Hello,

Our robotics laboratory studies hopping with electrohydraulic muscles. We need a test leg: a hip and a knee driven by these muscles, on a boom that lets the leg hop in a circle round a stand. We would build three a year for our own benches.

The muscle strips are bought. Each has fourteen pouches, 90 mm wide and 10 mm long, on a film of 124 x 200 mm. At 8 kV a strip pulls 44 N blocked and 7 N at 2.5 percent shortening; it stops pulling at 15 percent. It can't push. Its electrodes are bare, so anything near it that conducts must be earthed. Strips burn out, and we want to change one without breaking up the skeleton.

The hip should swing at least 50 degrees and the knee 45, at up to 600 degrees per second, with both angles measured. The leg carries up to 166 g of instruments. Without them, no more than 300 g should rest on the foot. A hard hop puts 20 N up through the foot and 5 N sideways. The boom must give the leg 200 mm of vertical travel. A run is one lap. We test with the body level or 25 degrees nose-up, and store the rig with the leg in line with the boom.

It runs indoors in a guarded cell, 2 m square, with an interlock. One person should be able to lift the whole rig, so keep it under 4.5 kg. Four amplifier channels (8 kV, 20 mA) and a 5 V supply with two analogue inputs are there. Their sockets, one high-voltage with eleven poles and two sensor sockets with three, hang over the middle of the cell, 1.0 m above the floor.

Our prototype workshop will make it. There is no budget for moulds or dies, and two technicians do everything by hand. Cost matters moderately: we'd rather have a leg that is easy to repair than a cheap one.

Regards

The designer's answer:

**What the strips can do**

The strips set the design. The pouches of one strip add up to 140 mm, so 15 percent is 21 mm of stroke, with no force left at its end. Force falls from 44 N to 7 N in the first 3.5 mm. Each joint therefore needs a pack on both sides and a short lever.

The lever follows from the stroke. A 30 mm lever over the 50 degrees asked of the hip needs up to 2 x 30 x sin 25° = 25 mm, which no strip gives. With tendon eyes 18 to 20 mm from the axes, the largest demand is the hip flexor's: at most 2 x 19.6 x sin 28.5° = 18.7 mm over a 57 degree range. There are no gears; the horns are the transmission.

**Where the packs sit**

The hip's packs lie above and below a 270 mm body, and the knee's lie before and behind a 240 mm thigh. The knee's packs could also sit on the body, which makes the thigh lighter. Their tendons would then have to cross the hip. Over a pulley of 10 mm radius, 50 degrees of hip swing would take up 8.7 mm, over a third of the stroke.

A return spring could replace the knee flexor, but the extensor would have to stretch it on every push and has little to spare. One strip does that work and can be switched off.

**How many strips**

I expect about 240 g on the foot; with 166 g of instruments that is 4.0 N. With the foot under the hip and the knee at 100 degrees, the knee lies 132 mm off the line of force and needs 0.53 N m. Six extensor strips give an estimated 1.0 N m there. Three would give 0.5 N m and sink.

In the deepest crouch the lever is 9 mm, so the blocked pack gives 6 x 44 x 0.009 = 2.4 N m, or 16 N at the foot. That is inside the 20 N load case. The hip gets three strips each way. With the single knee flexor that makes thirteen.

**Skeleton and joints**

The links are carbon tube of 10 mm outside diameter: 8 mm bore for thigh and boom, 9 mm for body and shank. The blocked hip extensor bends the body tube with about 2.3 N m; over a section modulus of 33.8 mm³ that is 68 MPa.

Tongues, forks and the tail piece are printed in PLA and glued on. At three a year a mould is out of the question, and printing can combine horn, stops and muscle anchor in one piece. The forks and the tail piece are laid so that their horns and posts bend along the layers. Keys in four of the five sockets keep the joint axes parallel while the glue sets; the shank needs none.

Each joint runs on a turned acetal shaft of 6 mm in two acetal bushes. The knee sees about 264 + 20 = 284 N. Half of that on each bush, 5.1 mm from the middle of the cheek, bends the shaft to about 36 MPa. The 5 N side load at the foot adds about 12 MPa. Together that is 48 MPa, under acetal's yield of about 65 MPa, but it says nothing about fatigue. Steel would be stronger, but it would shunt the field of the encoder magnet in the shaft's head, and it would be one more conductor among the electrodes. The magnet turns 1 mm from a Hall chip that two dowels centre on the axis.

**Anchors that let go of one strip**

Gluing the packs to the skeleton would be lightest, but one burnt strip would then cost the whole pack. Instead each strip is bonded to its own laser-cut acrylic bar, which hooks over a printed post. The post takes the pull, and nylon screws only hold the stack down. At the other end a laminate plate carries a V of fishing line to the horn. A ladder of six holes on the plate evens out the strips.

**Boom and counterweight**

The boom reaches 570 mm to the leg. If it were caught on a stop under 20 N, it would see 20 x 538 / 58 = 186 MPa where it leaves the hub; carbon tube bears some 500 MPa in bending. The pitch axis is 365 mm up, so the boom is about level in the nose-up setting with the knee near 100 degrees.

Two aluminium weights, one steel weight and a steel trim weight, about 330 g together, hang 160 mm behind the pivot. They take 330 x 160 / 570 = 93 g off the foot. Without them the foot would carry about 333 g, over the limit. Single weights on a threaded rod can be exchanged when the instruments change.

**Two settings by hand**

The bracket rolls 25 degrees about the boom, and the leg swivels 90 degrees in the bracket. A 3 mm cross pin through the boom meets the ends of a pocket. Nose-up, the pin takes the push of a hop. With the body level the push turns the bracket away from its stop, so clamp friction must hold 20 x 0.031 = 0.62 N m with the foot under the hip; I estimate 1.4 N m once the print has settled. That is used up when the foot pushes 1.4 / 20 = 0.070 m ahead of the spigot, or 39 mm ahead of the hip. Level hopping therefore needs a positive lock, which isn't in the model yet.

The leg hangs on a 10 mm spigot. Sideways drag of 5 N, up to 417 mm below the bracket's mouth, bends it with 2.1 N m. When the foot lands 118 mm ahead of that mouth, the 20 N push adds 20 x 0.118 = 2.4 N m at right angles. At its crossed 3.1 mm holes the two make about 75 MPa: too much for printed PLA, but a quarter of what glass-fibre epoxy bears in bending, some 300 MPa. Aluminium would carry it too, but it would need a lead to earth. The spigot is therefore turned from glass-fibre epoxy rod, glued and pinned into the printed stem.

**Pivot and stand**

Pitch runs on two 625 bearings and yaw on two 698 bearings. The yaw nut clamps only metal, so no plastic can creep and loosen it. Clamps and pivot housings are PETG, which takes lasting screw load better than PLA.

The stand is slotted 40 x 40 aluminium profile: sawn, bolted, no welding. Its nearest tipping edge is 140 mm from the post. A stand of about 2.8 kg resists with 2.8 x 9.81 x 0.14 = 3.8 N m. The loaded leg held in the air tips with 0.406 x 9.81 x 0.43 = 1.7 N m. A hop's 5 N side push comes only while the foot is down and carries the leg, so the two never add. At the pivot it tips with 5 x 0.365 = 1.83 N m, and through the boom it can lift the post by 5 x 0.365 / 0.57 = 3.2 N, which costs another 3.2 x 0.14 = 0.45 N m. That makes 2.3 N m, well inside the 3.8 N m.

**High voltage and signals**

Each pack has one live cable and one return. The eight cables run on top of the boom; the two encoder cables run beneath it, with the earthed tube between. Copper bands earth the boom, body, thigh and shank tubes. The shank needs its own, with a lead past the knee, because the PLA and acetal of the joint would leave it floating beside the packs. The stem's pin and the encoder boards' dowels are glass fibre and the boards' screws nylon, so they need no earth. Since a run is one lap, half a turn either side of neutral, the bundle hangs from the overhead sockets on the yaw axis and simply twists. A slip ring for eight lines at 8 kV would be bulky and costly. Thin leads loop freely from the boom to the packs.

**Building and changing a strip**

Stand, pivot, boom and counterweight come first. The leg is built on the bench: bushes, glued tubes, packs, then shafts, clips and encoders. Each tendon is tied just taut at the end of the range that draws its strip out furthest. The leg then plugs into the bracket, and one cross screw locks it. To change a strip, discharge and earth the pack, cut the heat-shrink sleeves, unsolder the leads and links, undo the nylon screws, untie the lines and lift off the strips above it.

**Check against the brief**

- Joint swing: met by the geometry, hip 57 degrees and knee 50, but the muscles reach the far ends only in a swing. Is that enough for you? To hold the joints there, the levers must be shorter and the strips more. Both angles are measured.
- 600 degrees per second: to be tested.
- 166 g of instruments: missed. The model has no mount for them. The top of the bracket is the nearest place, but with the leg turned for work the leads to the near tabs run close past it. The instruments' size and a place clear of these leads must be settled before release, and the mount's weight counted on the foot. How large are they? The leg stands with them to a knee of about 112 degrees (0.46 N m needed, an estimated 0.5 available). At 128 degrees it needs 0.36 N m and has about 0.27, so further out it only swings through. The 0.04 N m in hand at 112 degrees rests on estimates, so standing there must be tried with the instruments and their mount on. Is standing to 112 degrees enough for you?
- Foot load up to 300 g: about 240 g estimated; to be weighed.
- 20 N and 5 N: met by calculation for a single hop in boom, shaft and spigot. The fatigue of shaft and spigot must be worked out before release; the printed joints are to be tested.
- Vertical travel of 200 mm: met, 570 x (sin 22° + sin 5°) = 263 mm at the bracket. The lowest part needs the leg folded.
- One lap, 25 degrees nose-up, storage in line: met. Level: missed. The setting is there, but hopping in it needs the lock named above, which must be added before release.
- Cell of 2 m: met. With the boom up and the leg wide open, it sweeps a radius of about 740 mm at work and 870 mm in line.
- Under 4.5 kg: budget 3.5 kg, with piece estimates nearer 3.7 kg; to be weighed.
- Strip change without breaking the skeleton: met, though an inner strip means removing the outer ones.
- The cell's supplies: met. Four packs use four channels; eight pack cables, the earth and two poles for the interlock's bridge make eleven. Each encoder uses one three-pole socket and one input.
- Earthing: partly missed. The four tubes are earthed. The stand, the pivot's metal, the counterweight, the bracket's steel pin, screws and nuts, and the shaft clips and magnets at the joints are not, and the model has no remedy for them. Before release the stand needs a lead to an earth point in the cell, clear of the leg's sweep. The pivot's metal and the counterweight sit in printed plastic, which cuts them off from the stand, so they need leads of their own. The bracket's steel is too heavily loaded for plastic and needs a lead that touches every part and follows the roll. The clips need a plastic form that holds, and the magnets a way to earth them in their acetal heads.
- Cost: not costed.

The main weakness is torque. Each pack is strong only near the end where it is tied, and the hip flexor holds the thigh up only to about 106 degrees by estimate. In the deepest crouch the knee's tendons pass the horn with about 0.5 mm to spare, so that needs checking on the first leg.

design.py (build123d, millimetres) builds the pieces and their assembly, and ends with product, the parts list, where each made piece names the folder of its shop programs. Its other words: bodies: what moves as one, the first standing still; joins: how the copies of a body hold; joints: a tree, each at 0 in the pose drawn; flexible: thin and springy; stops: copies that meet at the end of a range; couples: gears, screws, belts and cables; cables: drawn only; order: each copy with the way it comes from, and how far; show: about six seconds of the product at work; in_place: wound, tied or threaded where it sits; yearly: how many are made in a year; spec: the ratings, loads, sizes and flows of such a product; drives: what moves each axis; tools: tool points with their payload. Part 1 of 3:

FILE: design.py
"""Musculoskeletal hopping leg with electrohydraulic (Peano-HASEL) muscles, on its boom stand."""
import math
from functools import cache

from build123d import *


PIVOT_Z, BOOM_REACH, BOOM_TAIL = 365, 570, 190
STEM_DROP, STEM_BACK = 60, 31
BODY_L, THIGH_L, SHANK_L = 270, 240, 182
BOOM_PITCH, HIP_ANGLE, KNEE_ANGLE = 15, 88, 128
PITCH_SPAN, HIP_SPAN, KNEE_SPAN, SWIVEL_SPAN, ROLL_SPAN = (-5, 22), (73, 130), (88, 138), 90, 25
OVERTRAVEL = 2  # degrees from the end of a working range to its stop face

# Carbon tubes and their sockets
TUBE_D = 10
TUBE_BORES = {"Boom": 8, "Thigh tube": 8, "Body tube": 9, "Shank tube": 9}
SOCKET_D, SOCKET_BORE, COLLAR_D, COLLAR_L = 14, 10.2, 16, 7
KEY_W, KEY_L, KEY_PLAY = 2, 3, 0.1  # a rib on the socket's floor enters notches in the tube's end, and keeps the axes parallel while the glue sets
LEAD_IN, EDGE_BREAK = 0.5, 0.3

# Hip and knee: a tongue with two bushes in a fork with a shaft
HIP_TONGUE_R, KNEE_TONGUE_R, TONGUE_W, TONGUE_NECK, TONGUE_H, NOSE_R, NOSE_L = 6.5, 6, 14, 11.5, 9, 4, 2.5
HIP_TONGUE_L, KNEE_TONGUE_L, TONGUE_SEAT = 46, 42, 16
FORK_W, FORK_GAP, FORK_D, FORK_BLEND, FORK_PLAY = 23, 15.4, 14.5, (9, 21), 0.4
HIP_FORK_L, HIP_FORK_R, HIP_FORK_SEAT = 38, 8.2, 13
KNEE_FORK_L, KNEE_FORK_R, KNEE_FORK_SEAT = 42, 6.2, 16
# The fork's two stop lugs, for folding and for stretching: how far each reaches along the tongue's neck
HIP_STOPS, KNEE_STOPS, STOP_TIP = ((10, 14), (8.5, 9.5)), ((10, 16), (10, 10)), 2.5
CHEEK_L, CHEEK_CONE_R, RING_R, RING_H = 14.3, (6.95, 14.5), 5, 0.6
HORN_W, HORN_TAPER, HORN_ROOT_R, HORN_BEND_R, EYE_R, EYE_D, LUG_ROOT_R = 6, (8, 17), 3.6, 3, 3.4, 2, 3.9
HIP_FLEXOR_EYE, HIP_HORN_BEND, HIP_HORN_ROOT, HIP_EXTENSOR_EYE = (10.5, 16.5), (4.5, 11.5), (3, 5), (-9.5, -15.5)
KNEE_EXTENSOR_EYE, KNEE_HORN_BEND, KNEE_HORN_ROOT, KNEE_FLEXOR_EYE = (16, 9.5), (8, 5), (4, 0), (-13, -15.5)
RELIEF_TAPER, RELIEF_ANGLE = (7, 14), 58  # the knee's horn and front stop lug narrow between these distances from the axis, in this direction
KNEE_RING_R, EYELET_AT, EYELET_R, EYELET_D, EYELET_W = 4, (9, 0), 2.2, 1, 4
SHAFT_D, SHAFT_PLAY, SHAFT_SEATS, SHAFT_TIGHT = 6, 0.08, (6.5, 5.5), 0.06  # the journal, and the seats in the far and the near cheek
SHAFT_HEAD_D, SHAFT_HEAD_L, SHAFT_FLAT, LEDGE, LEDGE_PLAY = 10, 3.5, 4.2, (8, 3, 2), 0.1  # a flat on the head lies against a ledge of the fork
CLIP, CLIP_GROOVE_W, SHAFT_END = (4, 9, 0.7), 0.8, 1.2  # DIN 6799: groove, outside, thickness
BUSH_D, BUSH_TIGHT, BUSH_L, BUSH_FLANGE_D, BUSH_FLANGE_L = 8, 0.06, 5, 10.5, 0.5
MAGNET_D, MAGNET_CUP, MAGNET_L = 6, 5.9, 2.5

# Encoder board on the tongue's outrigger; two dowels centre its chip on the joint's axis
BOARD_X, BOARD_W, BOARD_T, BOARD_CORNER = (-29, 6), 13, 1, 2
BOARD_SCREW_X, BOARD_HOLE, BOARD_PILOT, BOARD_PILOT_L = -20.5, 2.7, 2.5, 7  # a nylon M2.5 screw in a tapped hole
DOWEL_X, DOWEL_D, DOWEL_L, DOWEL_SEAT, DOWEL_HOLE, DOWEL_PLAY = (-26, -15), 2, 6, 4, 2.03, 0.05
CHIP_H, AIR_GAP = 1.75, 1  # AS5600 in SOIC-8
OUTRIGGER_X, OUTRIGGER_W, OUTRIGGER_Y = (-28.5, -12.5), 6, FORK_W / 2 + SHAFT_HEAD_L + AIR_GAP + CHIP_H
JST_X, JST_SOCKET, JST_PLUG, JST_WALL, JST_PITCH, JST_TIGHT = -10.5, (3.5, 6, 4.5), (2.4, 5, 5), 1.25, 1.5, 0.04  # JST ZH, 3 poles
INLINE_PLUG, INLINE_AT, INLINE_TILT, INLINE_Y = (14, 2.6, 7.7), (-57, 34), 51, (6, 11)  # 2.54 mm housing, 3 poles

# Saddles, bars and nylon screws that anchor the packs. Each strip's bar hooks over the saddle's post, which takes the pull; the screws only hold the stack down
SADDLE_L, SADDLE_W, SADDLE_FLOOR, SADDLE_TOP, SADDLE_PLAY = 17, 15, 7, 8.5, 0.4
ANCHOR_L, ANCHOR_W, ANCHOR_CORNER, ANCHOR_PLAY = 8, 14, 1, 0.3
WING_L, WING_W, WING_WEB, WING_NUT_H = 9, 29, 2, 2.6
THIGH_SADDLE, TAIL_WALL = 27, 1.5
BAR_L, BAR_W, BAR_END_W, BAR_WAIST, MOUNT_T, BAR_CORNER = 90, 14, 7, 16, 2, 2
SADDLE_SCREW_Y, STACK_SCREW_Y, M3_HOLE, M4_HOLE, M3_NUT_H = 11.5, 40, 3.4, 4.5, 2.4
BAR_HOLES = (*(-y for y in (STACK_SCREW_Y, SADDLE_SCREW_Y)), SADDLE_SCREW_Y, STACK_SCREW_Y)
NYLON_SCREWS = {1: ("Short nylon screw", 8, 0.12), 3: ("Nylon screw", 12, 0.15), 6: ("Long nylon screw", 20, 0.21)}  # by the number of strips: piece, length, grams

# Muscle strip: x runs from the anchor screws to the tendon
POUCHES, POUCH_L, POUCH_W, POUCH_PITCH, POUCH_T, POUCH_TAPER, POUCH_START = 14, 10, 90, 10.5, 1.8, 2, 17
FILM_X, FILM_W, FILM_CORNER, SEAM = (-7, 193), 124, 3, 0.2
FILM_T, INK_T = 0.2, 0.1
ELECTRODE_L, TRACE_W, TRACE_Y, TRACE_JOG, PAD_W = POUCH_L / 2, 1.2, 49.5, 4, 5
END_X, END_L, END_LAP = 183, 13, 0.05
PLATE_T, PLATE_EAR, PLATE_HOLE, TENDON_Y, TENDON_D = 0.5, 3, 1, 22, 0.3
INNER_TENDON_Y, TENDON_PITCH = 14, 0.6  # for the tendons that pass through the stem; from line to line in an eye
RUNNER_X, RUNNER_W, RUNNER_T, RUNNER_HOLE, RUNNER_FIRST, RUNNER_STEP, RUNNER_ROWS, RUNNER_HOLES = (-6, 10), 4.6, 0.5, 0.7, 3.5, 1, 1.8, 6
TAB_L, TAB_W, TAB_LAP, TAB_HOLE, TAB_HOLE_X = 32, 4, 12, 1, 23
TAB_T = 0.3
SLEEVE_L, SLEEVE_LAP, SLEEVE_W, SLEEVE_TIP, SLEEVE_T = 16, 6, 5.2, 2.4, 1.8
STACK_PITCH = MOUNT_T + FILM_T
STRIPS = {"hip flexor": 3, "hip extensor": 3, "knee extensor": 6, "knee flexor": 1}
SPLAY = {"hip flexor": 1, "hip extensor": 3.5, "knee extensor": 1, "knee flexor": 3}

# Foot
FOOT_TOP_D, FOOT_D, FOOT_L, FOOT_DOME, FOOT_SOLE, FOOT_BORE = 12.5, 17, 18, 4, 5, 9.8

# Stem and boom bracket
STEM_W, STEM_CORNER, STEM_TOP, STEM_FLUTE, STEM_FLUTE_Z, WINDOW_D, WINDOW_Z = 14, 1.5, 22, (4, 0.4), (13.5, 19.5), 3.2, 16
GUSSET_L, GUSSET_W, GUSSET_Z, GUSSET_ANGLE = 22, 9, (4, 10.5), 58
SPIGOT_D, SPIGOT_PLAY, SPIGOT_FOOT, SPIGOT_L, SPIGOT_EDGE, SPIGOT_ROOM, SPIGOT_WINDOW_D = 10, 0.06, 7, 27, 0.8, 3, 4
PIN_D, PIN_HOLE, STEM_PIN_Z = 3, 3.1, 10.5
BOOM_PIN_L, BRACKET_PIN_X, HUB_PIN_X, PIN_ROOM = 20, -22, 26, 0.4
DOG_R, DOG_H, DOG_ANGLE, DOG_PLAY = (5.2, 6.9), 3.6, 80, 0.3  # the stem's dog runs in a notch of the bracket's collar, and ends the quarter turn
BRACKET_L, CLAMP_W, CLAMP_GAP, BRACKET_H, CAP_H, CAP_EDGE, BLOCK_EDGE = 60, 26, 0.8, 10, 12, 5.5, 1
NECK_L, NECK_W, NECK_END, NECK_FLARE, NECK_COLLAR_D, NECK_BOLT, NECK_SLIT, NECK_SLIT_TOP = 14.5, 18, 34, 18, 14, 26.5, 1.2, 14
NECK_SEAT, NECK_SCREW_L = 7.5, 20
BRACKET_SCREW_X, CLAMP_SCREW_Y, CLAMP_HEAD_Z, CLAMP_NUT_Z, NUT_SLOT_Y, NUT_SLOT_Z = 10, 9, 6, -8, 4.7, -19
M3_HEAD_ROOM, M4_HEAD_ROOM, M3_NUT_ROOM, M4_NUT_ROOM, M6_NUT_ROOM = 6.2, 8.2, 5.8, 7.3, 10.3

# Pivot head
YOKE_L, YOKE_W, YOKE_GAP, YOKE_TOP, YOKE_EDGE = 40, 41, 24, 16.5, 0.8
YOKE_FLARE, YOKE_FLARE_R, YOKE_NECK_D, YOKE_FOOT = 16, 30, 24, 25
YOKE_SCREW_PCD, YOKE_SCREW_SEAT, YOKE_POCKET = 16, 17, 20
PITCH_BEARING, PITCH_BEARING_Y, PITCH_LIP_D, SEAT_PLAY = (5, 16, 5), 14, 13.5, 0.1  # 625
CAP_FOOT, CAP_SCREW_Z, CAP_SCREW_SEAT, CAP_HEAD_ROOM, CAP_NUT_SEAT, CAP_PLAY, SPLIT_GAP = 15.5, 11.5, 17, 5.8, 13, 0.3, 0.6
HUB_L, HUB_W, HUB_Z, HUB_BOSS_D, HUB_SCREW, HUB_SEAT = 64, 22, (-9, 15), 8.4, (26, 9.5), 5
TRUNNION_L, TRUNNION_HOLE, TRUNNION_SEAT = 12, 5.03, 7
YAW_BEARING, YAW_SEAT_D, YAW_SHOULDER_D, YAW_SHOULDER_L, SPACER_D, SPACER_BORE, SPACER_L = (8, 19, 6), 19.03, 16.5, 3, 11, 8.1, 3  # 698
SPINDLE_FLANGE = 4
SPINDLE_D, SPINDLE_PILOT, SPINDLE_SHOULDER, SPINDLE_SHANK, SPINDLE_L = 7.98, 4, 5, 19.5, 29.5  # lengths from the flange's top face
SPINDLE_M, SPINDLE_PITCH, SPINDLE_THREAD, SPINDLE_EDGE, WASHER = 6, 1, 8.5, 0.6, (6.4, 12, 1.6)
POST_CAP_CORNER, SKIRT_CORNER = 3, 2
POST_CAP_W, POST_CAP_Z, POST_CAP_PLAY, HOUSING_D, HOUSING_TOP, NUT_ROOM_D, POST_SCREW_Z = 46, (-13, 14), 0.4, 38, 25, 22, -6.5

HOLDER_L, HOLDER_Z, HOLDER_SCREW_X, WEIGHT_AT, HOLDER_NUT_Z, ROD_TOP = 95, (-16, 10), 40, 160, -13.5, -5.6
WEIGHTS, WEIGHT_D, WEIGHT_L, TRIM_D, TRIM_L, M6_HOLE, WEIGHT_EDGE, ROD_L = 3, 28, 32, 22, 30, 6.6, 1, 145

# Stand: 40 x 40 profile, slot 8, M8 core
PROFILE, PROFILE_CORNER, SLOT_W, SLOT_LIP, SLOT_ROOM, SLOT_DEEP, SLOT_WEB, CORE_D = 40, 4, 8.2, 4.3, 20, 12.3, 2, 6.8
VOID, VOID_PITCH, VOID_CORNER = 6, 30, 2
POST_L, FOOT_RAIL_L, FOOT_RAIL_X, CROSS_RAIL_L, POST_THREAD, M8_HOLE, M8_SINK = 270, 400, 40, 200, 24, 9, 18
CORNER_L, CORNER_W, CORNER_T, CORNER_RIB, CORNER_HOLE = 38, 30, 4.5, 3, 22
SLOT_NUT_W, SLOT_NUT_T, SLOT_NOSE_W, SLOT_NOSE_H = 13.6, 5, 7.8, 1.5
INNER_L, INNER_SCREW = 42, 32

# Harness
HV_D, LEAD_D, SCREENED_D, SIGNAL_D, SIGNAL_CORE_D, LINK_D = 2.4, 1, 2, 1.3, 0.6, 0.6
HV_PLUG_D, HV_PLUG_L, HV_GLAND_D, HV_GLAND_L, HV_RING_D, HV_RING_L, RACK_PLUG_Y = 30, 55, 20, 16, 36, 14, 24
LEAD_PLUG_D, LEAD_PLUG_L, LEAD_PLUG_R, LEAD_PLUG_X = 4, 24, 10.5, (406, 446)
TAPE_W, TAPE_T, BUNDLE_Z, BUNDLE_R, KEEL_Z, KEEL_R = 19, 0.3, 6.2, 5.9, -5.4, 2.4
TAPE_AT = (75, 94.5, 210, 232, 290, 353, 372.5, 485)
WRAP_W, WRAP_Y, WRAP_R, BOOM_WRAP, BODY_WRAP, THIGH_WRAPS, SHANK_WRAP, FOIL_W, FOIL_T = 10, 5.5, 1.7, 45, 58, (70, 165), 70, 8, 0.1
# The hanging bundle, as (x, z, degrees from plumb) over the pivot: its belly, and its two tape bands
BELLY, DROP_BANDS, DROP_Z, DROP_R = (-68, 230, 0), ((-54, 132, 18), (-5, 55, 50)), 7.4, 5.4
OVERHEAD_Z = 600  # the plugs hang on the yaw axis, with 0.65 m of free bundle under them

UP = (Align.CENTER, Align.CENTER, Align.MIN)
DOWN = (Align.CENTER, Align.CENTER, Align.MAX)


def polar(radius, degrees):
    return radius * math.cos(math.radians(degrees)), radius * math.sin(math.radians(degrees))


def block(x, y, z, mode=Mode.ADD):
    """A box between two values on each axis."""
    with Locations((min(x), min(y), min(z))):
        Box(abs(x[1] - x[0]), abs(y[1] - y[0]), abs(z[1] - z[0]), align=Align.MIN, mode=mode)


def both(size):
    return -size / 2, size / 2


def boss(at, along, d, length, mode=Mode.ADD):
    with Locations(Plane(at, z_dir=along)):
        Cylinder(d / 2, length, align=UP, mode=mode)


def hole(at, along, d, depth, lead_in=0.0):
    boss(at, along, d, depth, Mode.SUBTRACT)
    if lead_in:
        with Locations(Plane(at, z_dir=along)):
            Cone(d / 2 + lead_in, d / 2, lead_in, align=UP, mode=Mode.SUBTRACT)


def hexagon(plane, across_flats, depth, mode=Mode.SUBTRACT):
    with BuildSketch(plane) as outline:
        RegularPolygon(across_flats / 2, 6, major_radius=False)
    extrude(outline.sketch, depth, mode=mode)


def tangent_bar(a, ra, b, rb, mode=Mode.ADD):
    """Two circles of a sketch and the straight flanks between them."""
    heading = math.degrees(math.atan2(b[1] - a[1], b[0] - a[0]))
    spread = math.degrees(math.acos((ra - rb) / math.dist(a, b)))
    corners = [Vector(c) + Vector(polar(r, heading + side * spread)) for c, r, side in ((a, ra, -1), (b, rb, -1), (b, rb, 1), (a, ra, 1))]
    Polygon(*corners, align=None, mode=mode)
    for centre, radius in ((a, ra), (b, rb)):
        with Locations(centre):
            Circle(radius, mode=mode)


def turned(points, axis=Axis.Z, plane=Plane.XZ, mode=Mode.ADD):
    """Revolves an outline of (radius, height) points."""
    with BuildSketch(plane) as outline:
        Polygon(*points, align=None)
    revolve(outline.sketch, axis, mode=mode)


def sector(plane, radii, angles, depth, mode=Mode.ADD):
    """A piece of a ring about the plane's normal, of less than half a turn."""
    with BuildSketch(plane) as outline:
        Polygon((0, 0), *[polar(2 * radii[1], angle) for angle in (angles[0], sum(angles) / 2, angles[1])], align=None)
        Circle(radii[1], mode=Mode.INTERSECT)
        if radii[0]:
            Circle(radii[0], mode=Mode.SUBTRACT)
    extrude(outline.sketch, depth, mode=mode)


def tube_socket(mouth, along, depth, lead_in=LEAD_IN, keyed=True):
    """The glue seat of a tube; its key lies along y."""
    hole(mouth, along, SOCKET_BORE, depth, lead_in)
    if keyed:
        with Locations(Plane(Vector(mouth) + Vector(along) * depth, x_dir=(0, 1, 0), z_dir=along)):
            Box(SOCKET_BORE + 1, KEY_W, KEY_L, align=DOWN)


# ---------------------------------------------------------------- skeleton

def tongue(length, eye_r):
    """The near half of a joint, with its axis along y and its socket toward -x. The flats of its neck meet the fork's stops."""
    with BuildPart() as part:
        with BuildSketch(Plane.XZ):
            Circle(eye_r)
            Rectangle(TONGUE_SEAT - 1, TONGUE_H, align=(Align.MAX, Align.CENTER))
        extrude(amount=TONGUE_W / 2, both=True)
        r, collar = SOCKET_D / 2, COLLAR_D / 2
        turned([(-length, 0), (-TONGUE_NECK, 0), (-TONGUE_NECK, NOSE_R), (-TONGUE_NECK - NOSE_L, r), (COLLAR_L - length + collar - r, r),
                (COLLAR_L - length, collar), (-length, collar)], Axis.X, Plane.XY)
        block(OUTRIGGER_X, (0, OUTRIGGER_Y), both(OUTRIGGER_W))
        hole((BOARD_SCREW_X, OUTRIGGER_Y, 0), (0, -1, 0), BOARD_PILOT, BOARD_PILOT_L)
        for x in DOWEL_X:
            hole((x, OUTRIGGER_Y, 0), (0, -1, 0), DOWEL_HOLE, DOWEL_SEAT)
        for side in (-1, 1):
            hole((0, side * TONGUE_W / 2, 0), (0, -side, 0), BUSH_D, TONGUE_W, EDGE_BREAK)
    return part.part


def make_knee_tongue():
    with BuildPart() as part:
        add(tongue(KNEE_TONGUE_L, KNEE_TONGUE_R))
        tube_socket((-KNEE_TONGUE_L, 0, 0), (1, 0, 0), KNEE_TONGUE_L - TONGUE_SEAT)
    return part.part


DOG_START = -(SWIVEL_SPAN + DOG_ANGLE) / 2
NOTCH = (DOG_START - OVERTRAVEL / 2, DOG_START + DOG_ANGLE + SWIVEL_SPAN + OVERTRAVEL / 2)


def make_hip_tongue():
    """The body's half of the hip, with the stem by which the leg hangs from the boom."""
    with BuildPart() as part:
        add(tongue(HIP_TONGUE_L, HIP_TONGUE_R))
        with BuildSketch(Plane((-STEM_BACK, 0, 1))):
            RectangleRounded(STEM_W, STEM_W, STEM_CORNER)
        extrude(amount=STEM_TOP - 1)
        with BuildSketch(Plane.XZ):
            with Locations((-STEM_BACK, GUSSET_Z[0])):
                Trapezoid(GUSSET_L, GUSSET_Z[1] - GUSSET_Z[0], GUSSET_ANGLE, align=(Align.CENTER, Align.MIN))
        extrude(amount=GUSSET_W / 2, both=True)
        with Locations((-STEM_BACK, 0, 0)):
            for side in (-1, 1):
                block(both(STEM_FLUTE[0]), (side * (STEM_W / 2 - STEM_FLUTE[1]), side * STEM_W), STEM_FLUTE_Z, Mode.SUBTRACT)
        hole((-STEM_BACK, 0, STEM_TOP), (0, 0, -1), SPIGOT_D, STEM_TOP - SPIGOT_FOOT, EDGE_BREAK)
        sector(Plane((-STEM_BACK, 0, STEM_TOP)), DOG_R, (DOG_START, DOG_START + DOG_ANGLE), DOG_H)
        hole((-STEM_BACK, -STEM_W / 2, STEM_PIN_Z), (0, 1, 0), PIN_HOLE, STEM_W)
        # The upper hip tendons pass through the stem; its window is narrower than the spigot's, so that they don't rub on its glass fibre.
        for side in (-1, 1):
            hole((side * STEM_W / 2 - STEM_BACK, 0, WINDOW_Z), (-side, 0, 0), WINDOW_D, STEM_W / 2, LEAD_IN)
        tube_socket((-HIP_TONGUE_L, 0, 0), (1, 0, 0), HIP_TONGUE_L - TONGUE_SEAT)
    return part.part


def spigot_outline():
    """Heights are those over the body tube's axis."""
    r, top = (SPIGOT_D - SPIGOT_PLAY) / 2, STEM_TOP + SPIGOT_L
    return [(0, SPIGOT_FOOT), (r - LEAD_IN, SPIGOT_FOOT), (r, SPIGOT_FOOT + LEAD_IN), (r, top - SPIGOT_EDGE), (r - SPIGOT_EDGE, top), (0, top)]


def spigot_holes():
    """Mouth, direction and diameter: the stem's pin, the tendons' window, and two holes by which the bracket's screw locks the leg along the boom or across it."""
    index = [(90 - turn, STEM_DROP - NECK_BOLT, PIN_HOLE) for turn in (0, SWIVEL_SPAN)]
    return [((*polar(SPIGOT_D / 2, angle), z), (*polar(-1, angle), 0), d) for angle, z, d in ((90, STEM_PIN_Z, PIN_HOLE), (0, WINDOW_Z, SPIGOT_WINDOW_D), *index)]


def make_stem_spigot():
    """The glass-fibre core that carries every hop from the stem into the bracket"""
    with BuildPart() as part:
        turned(spigot_outline())
        for at, along, d in spigot_holes():
            hole(at, along, d, SPIGOT_D)
    return part.part


def stop_angles(span):
    """Where the tongue points in the fork's sketch, at the folded and at the stretched stop."""
    return -90 - span[0] + OVERTRAVEL, -90 - span[1] - OVERTRAVEL


def fork(length, head_r, root, bend, eye, span, stops):
    """The far half of a joint, with its axis along y, its socket toward -z and its horn in front."""
    with BuildPart() as horn:
        with BuildSketch(Plane.XZ):
            tangent_bar(root, HORN_ROOT_R, bend, HORN_BEND_R)
            tangent_bar(bend, HORN_BEND_R, eye, EYE_R)
        extrude(amount=FORK_W, both=True)
        half = [(0, FORK_W / 2), (HORN_TAPER[0], FORK_W / 2), (HORN_TAPER[1], HORN_W / 2), (2 * HORN_TAPER[1], HORN_W / 2)]
        turned([(r, -y) for r, y in half] + half[::-1], Axis.Y, Plane.XY, Mode.INTERSECT)
    with BuildPart() as part:
        with BuildSketch(Plane.XZ):
            tangent_bar((0, 0), head_r, (0, -FORK_BLEND[0]), CHEEK_L / 2)
            with Locations((0, -FORK_BLEND[0])):
                Rectangle(CHEEK_L, FORK_BLEND[1] - FORK_BLEND[0], align=(Align.CENTER, Align.MAX))
            for angle, (reach, heel), side in zip(stop_angles(span), stops, (1, -1)):
                corners = [(0, 0), (reach, TONGUE_H / 2 - 1), (reach, TONGUE_H / 2 + STOP_TIP), (0, heel), (-heel / 2, heel / 2)]
                with Locations(Rot(0, 0, angle)):
                    Polygon(*[(x, side * y) for x, y in corners][::side], align=None)
        extrude(amount=FORK_W / 2, both=True)
        turned([(0, -FORK_BLEND[1]), (CHEEK_CONE_R[0], -FORK_BLEND[1]), (CHEEK_CONE_R[1], -FORK_BLEND[0]), (CHEEK_CONE_R[1] + 2, -FORK_BLEND[0] / 2), (CHEEK_CONE_R[1] + 2, FORK_D), (0, FORK_D)],
               mode=Mode.INTERSECT)
        boss((0, 0, -FORK_BLEND[0] - 1), (0, 0, -1), FORK_D, length - FORK_BLEND[0] - 1)
        add(horn.part)
        boss((0, -FORK_W / 2, 0), (0, -1, 0), 2 * RING_R, RING_H)
        ledge = -SHAFT_FLAT - LEDGE_PLAY
        block(both(LEDGE[0]), (0, FORK_W / 2 + LEDGE[2]), (ledge - LEDGE[1], ledge))
    return part.part


def fork_openings(length, seat, span, tongue_r, eyes, keyed):
    """The slot that the tongue enters and sweeps, whose two flanks are the joint's stops; the shaft's seats, the tube's socket and the tendon holes."""
    ends = stop_angles(span)
    with BuildSketch(Plane.XZ) as slot:
        Circle(tongue_r + FORK_PLAY)
        for angle, width in ((ends[0], TONGUE_H), (ends[1], TONGUE_H), (sum(ends) / 2, 2 * tongue_r + FORK_PLAY)):
            with Locations(Rot(0, 0, angle)):
                Rectangle(TONGUE_SEAT, width, align=(Align.MIN, Align.CENTER))
    extrude(slot.sketch, FORK_GAP / 2, both=True, mode=Mode.SUBTRACT)
    hole((0, FORK_W / 2, 0), (0, -1, 0), SHAFT_SEATS[0], FORK_W / 2, EDGE_BREAK)
    hole((0, -FORK_GAP / 2, 0), (0, -1, 0), SHAFT_SEATS[1], FORK_W / 2, EDGE_BREAK)
    tube_socket((0, 0, -length), (0, 0, 1), length - seat, keyed=keyed)
    for x, z in eyes:
        for side in (-1, 1):
            hole((x, side * HORN_W / 2, z), (0, -side, 0), EYE_D, HORN_W, LEAD_IN)


def seat_frame(pack):
    """The floor of a pack's saddle in the saddle's frame, in which the strips run along +x; z points away from the tube."""
    return Rot(0 if pack in ("hip flexor", "knee extensor") else 180, 0, 0) * Pos(0, 0, SADDLE_FLOOR) * Rot(0, -SPLAY[pack], 0)


def anchor_post(pack):
    with BuildPart() as part:
        with BuildSketch(Plane.XY.offset(-1)):
            RectangleRounded(ANCHOR_L, ANCHOR_W, ANCHOR_CORNER)
        extrude(amount=1 + STRIPS[pack] * STACK_PITCH)
        chamfer(part.edges().group_by(Axis.Z)[-1], EDGE_BREAK)
    return part.part


def saddle(packs):
    """A block round the tube, with a channel and a post on each side and a wing for each pair of screws."""
    with BuildPart() as part:
        Box(SADDLE_L, SADDLE_W, 2 * SADDLE_TOP)
        Box(WING_L, WING_W, 2 * SADDLE_TOP)
        for pack in packs:
            with Locations(seat_frame(pack)):
                Box(BAR_W + SADDLE_PLAY, BAR_L, 2 * MOUNT_T, align=UP, mode=Mode.SUBTRACT)
                add(anchor_post(pack))
    return part.part


def saddle_openings(packs):
    """Screw holes, and the slots that keep the nuts from turning."""
    for pack in packs:
        with Locations(seat_frame(pack)):
            for side in (-1, 1):
                hole((0, side * SADDLE_SCREW_Y, 0), (0, 0, -1), M3_HOLE, SADDLE_FLOOR + 0.5)
                block(both(M3_NUT_ROOM), (side * (SADDLE_SCREW_Y - M3_HOLE), side * WING_W), (-WING_WEB - WING_NUT_H, -WING_WEB), Mode.SUBTRACT)


ON_THIGH = Pos(0, 0, -THIGH_SADDLE) * Rot(0, 90, 0)
HIP_PACKS, KNEE_PACKS = ("hip flexor", "hip extensor"), ("knee extensor", "knee flexor")


def make_hip_fork():
    with BuildPart() as part:
        add(fork(HIP_FORK_L, HIP_FORK_R, HIP_HORN_ROOT, HIP_HORN_BEND, HIP_FLEXOR_EYE, HIP_SPAN, HIP_STOPS))
        with BuildSketch(Plane.XZ):
            tangent_bar((-SOCKET_D / 4, HIP_EXTENSOR_EYE[1]), LUG_ROOT_R, HIP_EXTENSOR_EYE, EYE_R)
        extrude(amount=HORN_W / 2, both=True)
        with Locations(ON_THIGH):
            Box(SADDLE_L - 1, 2 * SADDLE_W, 2 * SADDLE_TOP - 1, mode=Mode.SUBTRACT)
            add(saddle(KNEE_PACKS))
            saddle_openings(KNEE_PACKS)
        fork_openings(HIP_FORK_L, HIP_FORK_SEAT, HIP_SPAN, HIP_TONGUE_R, (HIP_FLEXOR_EYE, HIP_EXTENSOR_EYE), keyed=True)
    return part.part


def make_knee_fork():
    with BuildPart() as part:
        add(fork(KNEE_FORK_L, KNEE_FORK_R, KNEE_HORN_ROOT, KNEE_HORN_BEND, KNEE_EXTENSOR_EYE, KNEE_SPAN, KNEE_STOPS))
        # In the crouch the extensor's tendons run close over the joint; horn and stop lug narrow to pass between the legs of their V.
        start, end = RELIEF_TAPER
        with BuildSketch(Plane.XY.rotated((0, -RELIEF_ANGLE, 0))):
            Polygon((start, FORK_W / 2), (end, HORN_W / 2), (2 * end, HORN_W / 2), (2 * end, FORK_W / 2), align=None)
            mirror(about=Plane.XZ)
        extrude(amount=FORK_W, both=True, mode=Mode.SUBTRACT)
        with BuildSketch(Plane.XZ):
            tangent_bar((-SOCKET_D / 4, KNEE_FLEXOR_EYE[1]), EYE_R, KNEE_FLEXOR_EYE, KNEE_RING_R)
        extrude(amount=HORN_W / 2, both=True)
        # A small spare eyelet under the horn
        boss((EYELET_AT[0], -EYELET_W / 2, EYELET_AT[1]), (0, 1, 0), 2 * EYELET_R, EYELET_W)
        hole((EYELET_AT[0], -FORK_W / 2, EYELET_AT[1]), (0, 1, 0), EYELET_D, FORK_W)
        fork_openings(KNEE_FORK_L, KNEE_FORK_SEAT, KNEE_SPAN, KNEE_TONGUE_R, (KNEE_EXTENSOR_EYE, KNEE_FLEXOR_EYE), keyed=False)
    return part.part


def make_tail_adapter():
    with BuildPart() as part:
        add(saddle(HIP_PACKS))
        saddle_openings(HIP_PACKS)
        tube_socket((SADDLE_L / 2, 0, 0), (-1, 0, 0), SADDLE_L - TAIL_WALL, EDGE_BREAK)
    return part.part


CLIP_Z = -FORK_W - RING_H
SHAFT_L = SHAFT_END + CLIP_GROOVE_W - CLIP_Z


def shaft_profile():
    """(diameter, z) from the tip to the head's underside, which is z = 0: a press seat for each cheek, and between them the journal, with the running clearance off it."""
    far, near = (d + SHAFT_TIGHT for d in SHAFT_SEATS)
    journal, cheek = SHAFT_D - SHAFT_PLAY, (FORK_W - FORK_GAP) / 2
    step, tip = cheek - FORK_W + SHAFT_PLAY, near - 2 * LEAD_IN
    return [(tip, -SHAFT_L), (near, LEAD_IN - SHAFT_L), (near, step), (journal, step + EDGE_BREAK), (journal, -cheek), (far, LEAD_IN - cheek), (far, 0), (SHAFT_HEAD_D, 0)]


def make_joint_shaft():
    with BuildPart() as part:
        head = SHAFT_HEAD_D / 2
        turned([(0, -SHAFT_L), *[(d / 2, z) for d, z in shaft_profile()], (head, SHAFT_HEAD_L - EDGE_BREAK), (head - EDGE_BREAK, SHAFT_HEAD_L), (0, SHAFT_HEAD_L)])
        turned([(CLIP[0] / 2, CLIP_Z - CLIP_GROOVE_W), (head, CLIP_Z - CLIP_GROOVE_W), (head, CLIP_Z), (CLIP[0] / 2, CLIP_Z)], mode=Mode.SUBTRACT)
        hole((0, 0, SHAFT_HEAD_L), (0, 0, -1), MAGNET_CUP, MAGNET_L)
        block(both(SHAFT_HEAD_D), (SHAFT_FLAT, SHAFT_HEAD_D), (0, SHAFT_HEAD_L), Mode.SUBTRACT)
    return part.part


def bush_outline():
    r, seat, flange = SHAFT_D / 2, (BUSH_D + BUSH_TIGHT) / 2, BUSH_FLANGE_D / 2
    return [(r, -BUSH_L), (seat - EDGE_BREAK, -BUSH_L), (seat, LEAD_IN - BUSH_L), (seat, 0), (flange, 0), (flange, BUSH_FLANGE_L),
            (r + EDGE_BREAK, BUSH_FLANGE_L), (r, BUSH_FLANGE_L - EDGE_BREAK)]


def make_joint_bush():
    with BuildPart() as part:
        turned(bush_outline())
    return part.part


BOARD_HOLES = [(BOARD_SCREW_X, BOARD_HOLE), *[(x, DOWEL_D + DOWEL_PLAY) for x in DOWEL_X]]


def make_encoder_board():
    """The Hall chip sits on top, over the origin."""
    with BuildPart() as part:
        with BuildSketch():
            with Locations((sum(BOARD_X) / 2, 0)):
                RectangleRounded(BOARD_X[1] - BOARD_X[0], BOARD_W, BOARD_CORNER)
            for x, d in BOARD_HOLES:
                with Locations((x, 0)):
                    Circle(d / 2, mode=Mode.SUBTRACT)
        extrude(amount=BOARD_T)
    return part.part


TUBE_LENGTHS = {"Boom": BOOM_TAIL + BOOM_REACH + BRACKET_L / 2, "Body tube": BODY_L - TAIL_WALL - TONGUE_SEAT,
                "Thigh tube": THIGH_L - HIP_FORK_SEAT - TONGUE_SEAT, "Shank tube": SHANK_L - FOOT_SOLE - KNEE_FORK_SEAT}


def carbon_tube(name, notched=False, pins=()):
    with BuildPart() as part:
        Cylinder(TUBE_D / 2, TUBE_LENGTHS[name], align=UP)
        Cylinder(TUBE_BORES[name] / 2, TUBE_LENGTHS[name], align=UP, mode=Mode.SUBTRACT)
        if notched:
            with Locations((0, 0, 0), (0, 0, TUBE_LENGTHS[name])):
                Box(KEY_W + KEY_PLAY, 2 * TUBE_D, 2 * (KEY_L + KEY_PLAY), mode=Mode.SUBTRACT)
        for z in pins:
            hole((0, -TUBE_D, z), (0, 1, 0), PIN_HOLE, 2 * TUBE_D)
    return part.part


def make_body_tube():
    return carbon_tube("Body tube", notched=True)


def make_thigh_tube():
    return carbon_tube("Thigh tube", notched=True)


def make_shank_tube():
    return carbon_tube("Shank tube")


BOOM_PINS = (HUB_PIN_X, BOOM_REACH + BRACKET_PIN_X)


def make_boom():
    return carbon_tube("Boom", pins=[BOOM_TAIL + x for x in BOOM_PINS])


def make_foot_cap():
    with BuildPart() as part:
        with BuildSketch(Plane.XZ):
            with BuildLine():
                Polyline((FOOT_D / 2, FOOT_DOME), (FOOT_TOP_D / 2, FOOT_L), (FOOT_BORE / 2, FOOT_L), (FOOT_BORE / 2, FOOT_SOLE), (0, FOOT_SOLE), (0, 0))
                TangentArc((0, 0), (FOOT_D / 2, FOOT_DOME), tangent=(1, 0))
            make_face()
        revolve()
    return part.part


# ---------------------------------------------------------------- muscles

POUCH_X = [POUCH_START + k * POUCH_PITCH for k in range(POUCHES)]
TAB_Y = TRACE_Y + TRACE_JOG


def pouch_row(grow, start=0, end=POUCH_L, width=POUCH_W):
    """The lens of every pouch, grown or shrunk by a layer and cut to a stretch of its length; it closes toward the side seams."""
    rise = (POUCH_T - FILM_T) / 2
    radius = (POUCH_L ** 2 / 4 + rise ** 2) / (2 * rise)
    with BuildPart() as lens:
        with BuildSketch(Plane.XZ):
            with Locations(((start + end) / 2, 0)):
                Rectangle(end - start, 2 * POUCH_T)
            for side in (-1, 1):
                with Locations((POUCH_L / 2, side * (radius - POUCH_T / 2))):
                    Circle(radius + grow, mode=Mode.INTERSECT)
        extrude(amount=width / 2, both=True)
        with BuildSketch(Plane.YZ):
            half = [(POUCH_W / 2, FILM_T / 2 + grow), (POUCH_W / 2 - 2 * POUCH_TAPER, POUCH_T + grow)]
            outline = half + [(-y, z) for y, z in half[::-1]]
            Polygon(*outline, *[(y, -z) for y, z in outline[::-1] if z], align=None)
        extrude(amount=2 * POUCH_L, both=True, mode=Mode.INTERSECT)
    return [Pos(x, 0, 0) * lens.part for x in POUCH_X]


def make_muscle_oil():
    """One sealed dose of dielectric oil in each pouch."""
    with BuildPart() as part:
        add(pouch_row(-FILM_T / 2, SEAM, POUCH_L - SEAM, POUCH_W - 2 * SEAM))
    return part.part


def anchor_holes(play=0.0):
    """The window for the saddle's post, on whose rear face the strip's bar bears, and the screw holes."""
    with BuildSketch(mode=Mode.PRIVATE) as holes:
        with Locations((ANCHOR_PLAY / 2, 0)):
            RectangleRounded(ANCHOR_L + ANCHOR_PLAY + play, ANCHOR_W + ANCHOR_PLAY + play, ANCHOR_CORNER)
        with Locations(*[(0, y) for y in BAR_HOLES]):
            Circle(M3_HOLE / 2)
    return holes.sketch


def make_muscle_film():
    """One of the two films that are welded into a chain of pouches, with a bare skirt on each side against flashover."""
    with BuildPart() as part:
        with BuildSketch():
            with Locations((sum(FILM_X) / 2, 0)):
                RectangleRounded(FILM_X[1] - FILM_X[0], FILM_W, FILM_CORNER)
            add(anchor_holes(ANCHOR_PLAY), mode=Mode.SUBTRACT)
        extrude(amount=FILM_T / 2, both=True)
        add(pouch_row(0))
        add(make_muscle_oil(), mode=Mode.SUBTRACT)
        split(bisect_by=Plane.XY)
    return part.part


@cache
def make_left_electrode():
    """The conductive layer of one face: a band over half of each pouch, a trace down the left skirt that feeds them, and a pad for the tab at each end."""
    first, last, width = POUCH_X[0], POUCH_X[-1] + POUCH_PITCH, POUCH_W - 2 * POUCH_TAPER
    with BuildPart() as part:
        add(pouch_row(INK_T, POUCH_L - ELECTRODE_L, POUCH_L, width))
        block(FILM_X, both(FILM_W), (-POUCH_T, FILM_T / 2), Mode.SUBTRACT)
        add(pouch_row(0), mode=Mode.SUBTRACT)
        with BuildSketch(Plane.XY.offset(FILM_T / 2)):
            with Locations(*[(x + POUCH_L, 0) for x in POUCH_X]):
                with Locations((0, -width / 2)):
                    Rectangle(POUCH_PITCH - POUCH_L, TRACE_Y + width / 2, align=Align.MIN)
                with Locations((POUCH_PITCH - POUCH_L, POUCH_W / 2)):
                    Rectangle(TRACE_W, TRACE_Y - POUCH_W / 2, align=(Align.MAX, Align.MIN))
            spine = [(FILM_X[0] + 1, TAB_Y), (first - TRACE_JOG, TAB_Y), (first, TRACE_Y), (last, TRACE_Y), (last + TRACE_JOG, TAB_Y), (FILM_X[1] - 1, TAB_Y)]
            Polygon(*[(x, y - TRACE_W / 2) for x, y in spine], *[(x, y + TRACE_W / 2) for x, y in spine[::-1]], align=None)
            with Locations((FILM_X[0] + (TAB_LAP + 1) / 2, TAB_Y), (FILM_X[1] - (TAB_LAP + 1) / 2, TAB_Y)):
                Rectangle(TAB_LAP, PAD_W)
        extrude(amount=INK_T)
    return part.part


def make_right_electrode():
    with BuildPart() as part:
        add(make_left_electrode())
        mirror(about=Plane.XZ, mode=Mode.REPLACE)
    return part.part


def make_muscle_end():
    """The strip's free end, which the pouches draw in."""
    with BuildPart() as part:
        block((0, END_L), both(POUCH_W), (0, FILM_T))
    return part.part


def make_tendon_plate():
    with BuildPart() as part:
        with BuildSketch() as outline:
            with Locations(((END_L + PLATE_EAR) / 2, 0)):
                RectangleRounded(END_L + PLATE_EAR, POUCH_W, BAR_CORNER)
            with Locations(*[(END_L + PLATE_EAR / 3, y) for y in (-TENDON_Y, -INNER_TENDON_Y, INNER_TENDON_Y, TENDON_Y)]):
                Circle(PLATE_HOLE / 2, mode=Mode.SUBTRACT)
        extrude(amount=PLATE_T)
    return part.part


def runner_hole(n):
    return RUNNER_FIRST + n * RUNNER_STEP, (-1) ** n * RUNNER_ROWS / 2


def make_tensioner():
    """A ladder bonded to the plate. The tendon's knotted end goes through one of its holes; the next hole moves the strip by about 0.6 mm."""
    with BuildPart() as part:
        with BuildSketch():
            with Locations((sum(RUNNER_X) / 2, 0)):
                RectangleRounded(RUNNER_X[1] - RUNNER_X[0], RUNNER_W, RUNNER_ROWS)
            with Locations(*[runner_hole(n) for n in range(RUNNER_HOLES)]):
                Circle(RUNNER_HOLE / 2, mode=Mode.SUBTRACT)
        extrude(amount=RUNNER_T)
    return part.part


def make_contact_tab():
    with BuildPart() as part:
        with BuildSketch():
            with Locations((TAB_L / 2, 0)):
                RectangleRounded(TAB_L, TAB_W, 1)
            with Locations((TAB_HOLE_X, 0)):
                Circle(TAB_HOLE / 2, mode=Mode.SUBTRACT)
        extrude(amount=TAB_T)
    return part.part


def make_tab_sleeve():
    """Heat-shrink over the soldered joint; x = 0 is the tab's tip."""
    with BuildPart() as part:
        with BuildSketch():
            Polygon((-SLEEVE_LAP, -SLEEVE_W / 2), (1, -SLEEVE_W / 2), (SLEEVE_L - SLEEVE_LAP, -SLEEVE_TIP / 2), (SLEEVE_L - SLEEVE_LAP, SLEEVE_TIP / 2),
                    (1, SLEEVE_W / 2), (-SLEEVE_LAP, SLEEVE_W / 2), align=None)
        extrude(amount=SLEEVE_T / 2, both=True)
        block((-SLEEVE_LAP, 0), both(TAB_W), both(TAB_T), Mode.SUBTRACT)
        hole((0, 0, 0), (1, 0, 0), LEAD_D + 0.1, SLEEVE_L)
    return part.part


def make_mount_bar():
    """Each strip is bonded to a bar of its own, which brings its pull to the post."""
    half = [(BAR_END_W / 2, -BAR_L / 2), (BAR_W / 2, -BAR_WAIST / 2), (BAR_W / 2, BAR_WAIST / 2), (BAR_END_W / 2, BAR_L / 2)]
    with BuildPart() as part:
        with BuildSketch() as outline:
            Polygon(*half, *[(-x, y) for x, y in half[::-1]], align=None)
            ends = outline.vertices().group_by(Axis.Y)
            fillet(ends[0] + ends[-1], BAR_CORNER)
            add(anchor_holes(), mode=Mode.SUBTRACT)
        extrude(amount=MOUNT_T)
    return part.part


# ---------------------------------------------------------------- boom

def clamp_screws(x):
    return [(sx * x, sy * CLAMP_SCREW_Y) for sx in (-1, 1) for sy in (-1, 1)]


def clamp_nut_slots(pitch):
    """Screw holes of a clamp's lower half, and the slots that keep its nuts from turning."""
    for x, y in clamp_screws(pitch):
        hole((x, y, 0), (0, 0, -1), M4_HOLE, -CLAMP_NUT_Z)
        block((x - M4_NUT_ROOM / 2, x + M4_NUT_ROOM / 2), (math.copysign(NUT_SLOT_Y, y), 2 * y), (NUT_SLOT_Z, CLAMP_NUT_Z), Mode.SUBTRACT)


def clamp_head_seats(pitch, joined=False):
    """Screw holes of a clamp's cap, and a recess for each head or for each side's pair."""
    for x, y in clamp_screws(pitch):
        hole((x, y, 0), (0, 0, 1), M4_HOLE, CLAMP_HEAD_Z)
        along = both(2 * pitch + M4_HEAD_ROOM) if joined else (x - M4_HEAD_ROOM / 2, x + M4_HEAD_ROOM / 2)
        block(along, (y - math.copysign(M4_HEAD_ROOM / 2, y), 2 * y), (CLAMP_HEAD_Z, CAP_H), Mode.SUBTRACT)


def roll_pocket():
    """The room that the boom's pin sweeps as the bracket rolls. One pair of flanks sets the leg upright; the other sets its working tilt, and takes the push of each hop"""
    with BuildSketch(Plane.YZ.offset(BRACKET_PIN_X)) as sweep:
        for step in range(3):
            Rectangle(BOOM_PIN_L + 2 * PIN_ROOM, PIN_D, rotation=-step * ROLL_SPAN / 2)
    extrude(sweep.sketch, (PIN_D + PIN_ROOM) / 2, both=True, mode=Mode.SUBTRACT)


def make_boom_bracket():
    """The lower half of the boom clamp; its slit neck grips the stem's spigot."""
    end, flare = NECK_L / 2 + NECK_FLARE, BRACKET_H + NECK_FLARE
    foot = STEM_DROP - STEM_TOP
    with BuildPart() as part:
        block(both(BRACKET_L), both(CLAMP_W), (-BRACKET_H, -CLAMP_GAP / 2))
        with BuildSketch(Plane.XZ):
            Polygon((-end, -BRACKET_H), (-end, -flare), (-NECK_L / 2, -flare), (-NECK_L / 2, -NECK_END), (NECK_L / 2, -NECK_END), (NECK_L / 2, -flare),
                    (end, -flare), (end, -BRACKET_H), align=None)
            with Locations((-end, -flare), (end, -flare)):
                Circle(NECK_FLARE, mode=Mode.SUBTRACT)
        extrude(amount=NECK_W / 2, both=True)
        boss((0, 0, -NECK_END), (0, 0, -1), NECK_COLLAR_D, foot - NECK_END)
        hole((-BRACKET_L / 2, 0, 0), (1, 0, 0), TUBE_D, BRACKET_L, LEAD_IN)
        hole((0, 0, -foot), (0, 0, 1), SPIGOT_D, SPIGOT_L + SPIGOT_ROOM, LEAD_IN)
        sector(Plane.XY.offset(-foot), (0, NECK_COLLAR_D), NOTCH, DOG_H + DOG_PLAY, Mode.SUBTRACT)
        block(both(BRACKET_L), both(NECK_SLIT), (-foot, -NECK_SLIT_TOP), Mode.SUBTRACT)
        hole((0, -NECK_W / 2, -NECK_BOLT), (0, 1, 0), M3_HOLE, NECK_W)
        hexagon(Plane((0, -NECK_SEAT, -NECK_BOLT), x_dir=(1, 0, 0), z_dir=(0, -1, 0)), M3_NUT_ROOM, NECK_W)
        hole((0, NECK_SEAT, -NECK_BOLT), (0, 1, 0), M3_HEAD_ROOM, NECK_W)
        clamp_nut_slots(BRACKET_SCREW_X)
        roll_pocket()
    return part.part


def make_bracket_cap():
    with BuildPart() as part:
        block(both(BRACKET_L), both(CLAMP_W), (CLAMP_GAP / 2, CAP_H))
        chamfer(part.edges().filter_by(Axis.X).group_by(Axis.Z)[-1], CAP_EDGE)
        hole((-BRACKET_L / 2, 0, 0), (1, 0, 0), TUBE_D, BRACKET_L, LEAD_IN)
        clamp_head_seats(BRACKET_SCREW_X, joined=True)
        roll_pocket()
    return part.part

HOLDER_X = HOLDER_L / 2 - BOOM_TAIL


def make_weight_holder():
    with BuildPart() as part:
        block(both(HOLDER_L), both(CLAMP_W), (HOLDER_Z[0], -CLAMP_GAP / 2))
        chamfer(part.edges().filter_by(Axis.X).group_by(Axis.Z)[0], BLOCK_EDGE)
        hole((-HOLDER_L / 2, 0, 0), (1, 0, 0), TUBE_D, HOLDER_L, LEAD_IN)
        clamp_nut_slots(HOLDER_SCREW_X)
        rod = -WEIGHT_AT - HOLDER_X
        hole((rod, 0, 0), (0, 0, -1), M6_HOLE, -HOLDER_Z[0])
        hexagon(Plane((rod, 0, HOLDER_NUT_Z), x_dir=(0, 1, 0), z_dir=(0, 0, 1)), M6_NUT_ROOM, -HOLDER_NUT_Z)
    return part.part


def make_holder_cap():
    with BuildPart() as part:
        block(both(HOLDER_L), both(CLAMP_W), (CLAMP_GAP / 2, HOLDER_Z[1]))
        chamfer(part.edges().filter_by(Axis.X).group_by(Axis.Z)[-1], BLOCK_EDGE)
        hole((-HOLDER_L / 2, 0, 0), (1, 0, 0), TUBE_D, HOLDER_L, LEAD_IN)
        clamp_head_seats(HOLDER_SCREW_X)
    return part.part


def weight_outline(d, length):
    r, big, edge = M6_HOLE / 2, d / 2, WEIGHT_EDGE
    return [(r, 0), (big - edge, 0), (big, edge), (big, length - edge), (big - edge, length), (r, length)]


def make_weight():
    with BuildPart() as part:
        turned(weight_outline(WEIGHT_D, WEIGHT_L))
    return part.part


def make_steel_weight():
    return make_weight()


def make_trim_weight():
    with BuildPart() as part:
        turned(weight_outline(TRIM_D, TRIM_L))
    return part.part


def make_tape_band():
    """Tape wound round the boom, the high-voltage bundle on top of it and the encoder cables under it."""
    with BuildPart() as part:
        with BuildSketch(Plane.YZ):
            for grow, mode in ((TAPE_T, Mode.ADD), (0, Mode.SUBTRACT)):
                for z, radius in ((BUNDLE_Z, BUNDLE_R), (KEEL_Z, KEEL_R)):
                    tangent_bar((0, 0), TUBE_D / 2 + grow, (0, z), radius + grow, mode)
        extrude(amount=TAPE_W / 2, both=True)
    return part.part


def make_drop_band():
    """Tape wound round the hanging bundle."""
    with BuildPart() as part:
        Cylinder(DROP_R + TAPE_T, TAPE_W)
        Cylinder(DROP_R, TAPE_W, mode=Mode.SUBTRACT)
    return part.part


def make_earth_band():
    """Copper foil with conductive adhesive, on a place where the tube's resin skin is sanded off"""
    with BuildPart() as part:
        Cylinder(TUBE_D / 2 + FOIL_T, FOIL_W)
        Cylinder(TUBE_D / 2, FOIL_W, mode=Mode.SUBTRACT)
    return part.part


def make_tube_wrap():
    """Tape over an earth band and its soldered lead; on the thigh it also holds the knee encoder's cable."""
    with BuildPart() as part:
        with BuildSketch():
            for grow, mode in ((TAPE_T, Mode.ADD), (0, Mode.SUBTRACT)):
                tangent_bar((0, 0), TUBE_D / 2 + FOIL_T + grow, (0, WRAP_Y), WRAP_R + grow, mode)
        extrude(amount=WRAP_W / 2, both=True)
    return part.part


# ---------------------------------------------------------------- pivot head

CHEEK_Y = (YOKE_GAP + YOKE_W) / 4
LOWER_SEAT_Z = HOUSING_TOP - 2 * YAW_BEARING[2] - SPACER_L
YOKE_SCREWS = [polar(YOKE_SCREW_PCD / 2, 45 + 90 * k) for k in range(4)]


def make_boom_hub():
    with BuildPart() as part:
        block(both(HUB_L), both(HUB_W), HUB_Z)
        chamfer(part.edges().filter_by(Axis.X), BLOCK_EDGE)
        for side in (-1, 1):
            boss((0, 0, 0), (0, side, 0), HUB_BOSS_D, PITCH_BEARING_Y)
        for side in (-1, 1):
            hole((0, side * PITCH_BEARING_Y, 0), (0, -side, 0), TRUNNION_HOLE, TRUNNION_SEAT, EDGE_BREAK)
            hole((side * HUB_L / 2, 0, 0), (-side, 0, 0), TUBE_D, HUB_L, LEAD_IN)
            x, z = side * HUB_SCREW[0], HUB_SCREW[1]
            hole((x, -HUB_W / 2, z), (0, 1, 0), M4_HOLE, HUB_W)
            hole((x, -HUB_SEAT, z), (0, -1, 0), M4_HEAD_ROOM, HUB_W)
            hexagon(Plane((x, HUB_SEAT, z), x_dir=(0, 0, 1), z_dir=(0, 1, 0)), M4_NUT_ROOM, HUB_W)
        hole((HUB_PIN_X, -HUB_W / 2, 0), (0, 1, 0), PIN_HOLE, HUB_W, EDGE_BREAK)
        block(both(HUB_L), both(NECK_SLIT), (0, HUB_Z[1]), Mode.SUBTRACT)
    return part.part


def bearing_seat(side):
    """A pitch bearing's seat, open toward the hub, and the holes of its cap's two screws."""
    hole((0, side * YOKE_GAP / 2, 0), (0, side, 0), PITCH_BEARING[1] + SEAT_PLAY, PITCH_BEARING_Y + PITCH_BEARING[2] + SEAT_PLAY - YOKE_GAP / 2)
    hole((0, side * YOKE_GAP / 2, 0), (0, side, 0), PITCH_LIP_D, YOKE_W)
    for z in (-CAP_SCREW_Z, CAP_SCREW_Z):
        hole((-YOKE_L / 2, side * CHEEK_Y, z), (1, 0, 0), M3_HOLE, YOKE_L)


def make_yoke():
    with BuildPart() as part:
        block(both(YOKE_L), both(YOKE_W), (-YOKE_FOOT, YOKE_TOP))
        chamfer(part.edges().filter_by(Axis.Y).group_by(Axis.Z)[-1], YOKE_EDGE)
        turned([(0, -YOKE_FOOT), (YOKE_NECK_D / 2, -YOKE_FOOT), (YOKE_FLARE_R, -YOKE_FLARE), (YOKE_FLARE_R, YOKE_TOP), (0, YOKE_TOP)], mode=Mode.INTERSECT)
        # The floor's two slopes stop the hub.
        with BuildSketch(Plane.XZ):
            for angle in PITCH_SPAN:
                with Locations(Rot(0, 0, angle) * Pos(0, HUB_Z[0])):
                    Rectangle(2 * YOKE_L, YOKE_L, align=(Align.CENTER, Align.MIN))
        extrude(amount=YOKE_GAP / 2, both=True, mode=Mode.SUBTRACT)
        block(both(YOKE_POCKET), both(YOKE_POCKET), (-YOKE_SCREW_SEAT, 0), Mode.SUBTRACT)
        hole((0, 0, -YOKE_FOOT), (0, 0, 1), YAW_BEARING[0], YOKE_FOOT, EDGE_BREAK)
        for x, y in YOKE_SCREWS:
            hole((x, y, -YOKE_FOOT), (0, 0, 1), M4_HOLE, YOKE_FOOT - YOKE_SCREW_SEAT)
        for side in (-1, 1):
            block((-YOKE_L, 0), (side * YOKE_GAP / 2, side * YOKE_W), (-CAP_FOOT, YOKE_TOP), Mode.SUBTRACT)
            bearing_seat(side)
            for z in (-CAP_SCREW_Z, CAP_SCREW_Z):
                hexagon(Plane((CAP_NUT_SEAT, side * CHEEK_Y, z), x_dir=(0, 0, 1), z_dir=(1, 0, 0)), M3_NUT_ROOM, YOKE_L)
    return part.part


def make_bearing_cap():
    """Alike above and below, so that it serves both cheeks."""
    with BuildPart() as part:
        block((-YOKE_L / 2, -SPLIT_GAP), (YOKE_GAP / 2, YOKE_W / 2), both(2 * (CAP_FOOT - CAP_PLAY)))
        chamfer(part.edges().filter_by(Axis.Y).group_by(Axis.X)[0], LEAD_IN)
        bearing_seat(1)
        for z in (-CAP_SCREW_Z, CAP_SCREW_Z):
            hole((-CAP_SCREW_SEAT, CHEEK_Y, z), (-1, 0, 0), CAP_HEAD_ROOM, YOKE_L)
    return part.part


def make_post_cap():
    """The origin is the top of the post. Both bearings lie in one bore; only the lower one has a shoulder, and the upper one finds its own depth before its glue sets."""
    with BuildPart() as part:
        with BuildSketch(Plane.XY.offset(POST_CAP_Z[0])):
            RectangleRounded(POST_CAP_W, POST_CAP_W, POST_CAP_CORNER)
        extrude(amount=POST_CAP_Z[1] - POST_CAP_Z[0])
        boss((0, 0, 0), (0, 0, 1), HOUSING_D, HOUSING_TOP)
        with BuildSketch():
            RectangleRounded(PROFILE + POST_CAP_PLAY, PROFILE + POST_CAP_PLAY, SKIRT_CORNER)
        extrude(amount=POST_CAP_Z[0], mode=Mode.SUBTRACT)
        hole((0, 0, 0), (0, 0, 1), NUT_ROOM_D, LOWER_SEAT_Z - YAW_SHOULDER_L)
        hole((0, 0, HOUSING_TOP), (0, 0, -1), YAW_SEAT_D, HOUSING_TOP - LOWER_SEAT_Z, LEAD_IN)
        hole((0, 0, 0), (0, 0, 1), YAW_SHOULDER_D, HOUSING_TOP)
        hole((0, -POST_CAP_W / 2, POST_SCREW_Z), (0, 1, 0), M4_HOLE, POST_CAP_W)
    return part.part


def spindle_profile():
    """(diameter, z) from the tip to the flange, whose top is z = 0: the thread, which runs out under the washer, both bearing seats, and the shoulder that the nut draws the inner rings against."""
    return [(SPINDLE_M - 2 * SPINDLE_EDGE, -SPINDLE_L), (SPINDLE_M, SPINDLE_EDGE - SPINDLE_L), (SPINDLE_M, -SPINDLE_SHANK), (SPINDLE_D - 2 * LEAD_IN, -SPINDLE_SHANK),
            (SPINDLE_D, LEAD_IN - SPINDLE_SHANK), (SPINDLE_D, -SPINDLE_SHOULDER), (SPACER_D, -SPINDLE_SHOULDER), (SPACER_D, -SPINDLE_FLANGE),
            (YOKE_NECK_D - 2 * EDGE_BREAK, -SPINDLE_FLANGE), (YOKE_NECK_D, EDGE_BREAK - SPINDLE_FLANGE)]


def pilot_profile():
    """(diameter, z) from the top of the yoke's pilot down to the flange's rim."""
    return [(SPINDLE_D - 2 * LEAD_IN, SPINDLE_PILOT), (SPINDLE_D, SPINDLE_PILOT - LEAD_IN), (SPINDLE_D, 0), (YOKE_NECK_D, 0)]


def make_yaw_spindle():
    """The yoke is screwed onto the flange, so the bearings' nut clamps only metal."""
    with BuildPart() as part:
        turned([(0, -SPINDLE_L), *[(d / 2, z) for d, z in spindle_profile() + pilot_profile()[::-1]], (0, SPINDLE_PILOT)])
        for x, y in YOKE_SCREWS:
            hole((x, y, 0), (0, 0, -1), 4, SPINDLE_FLANGE)
    return part.part


def make_yaw_spacer():
    with BuildPart() as part:
        Cylinder(SPACER_D / 2, SPACER_L, align=UP)
        Cylinder(SPACER_BORE / 2, SPACER_L, align=UP, mode=Mode.SUBTRACT)
    return part.part
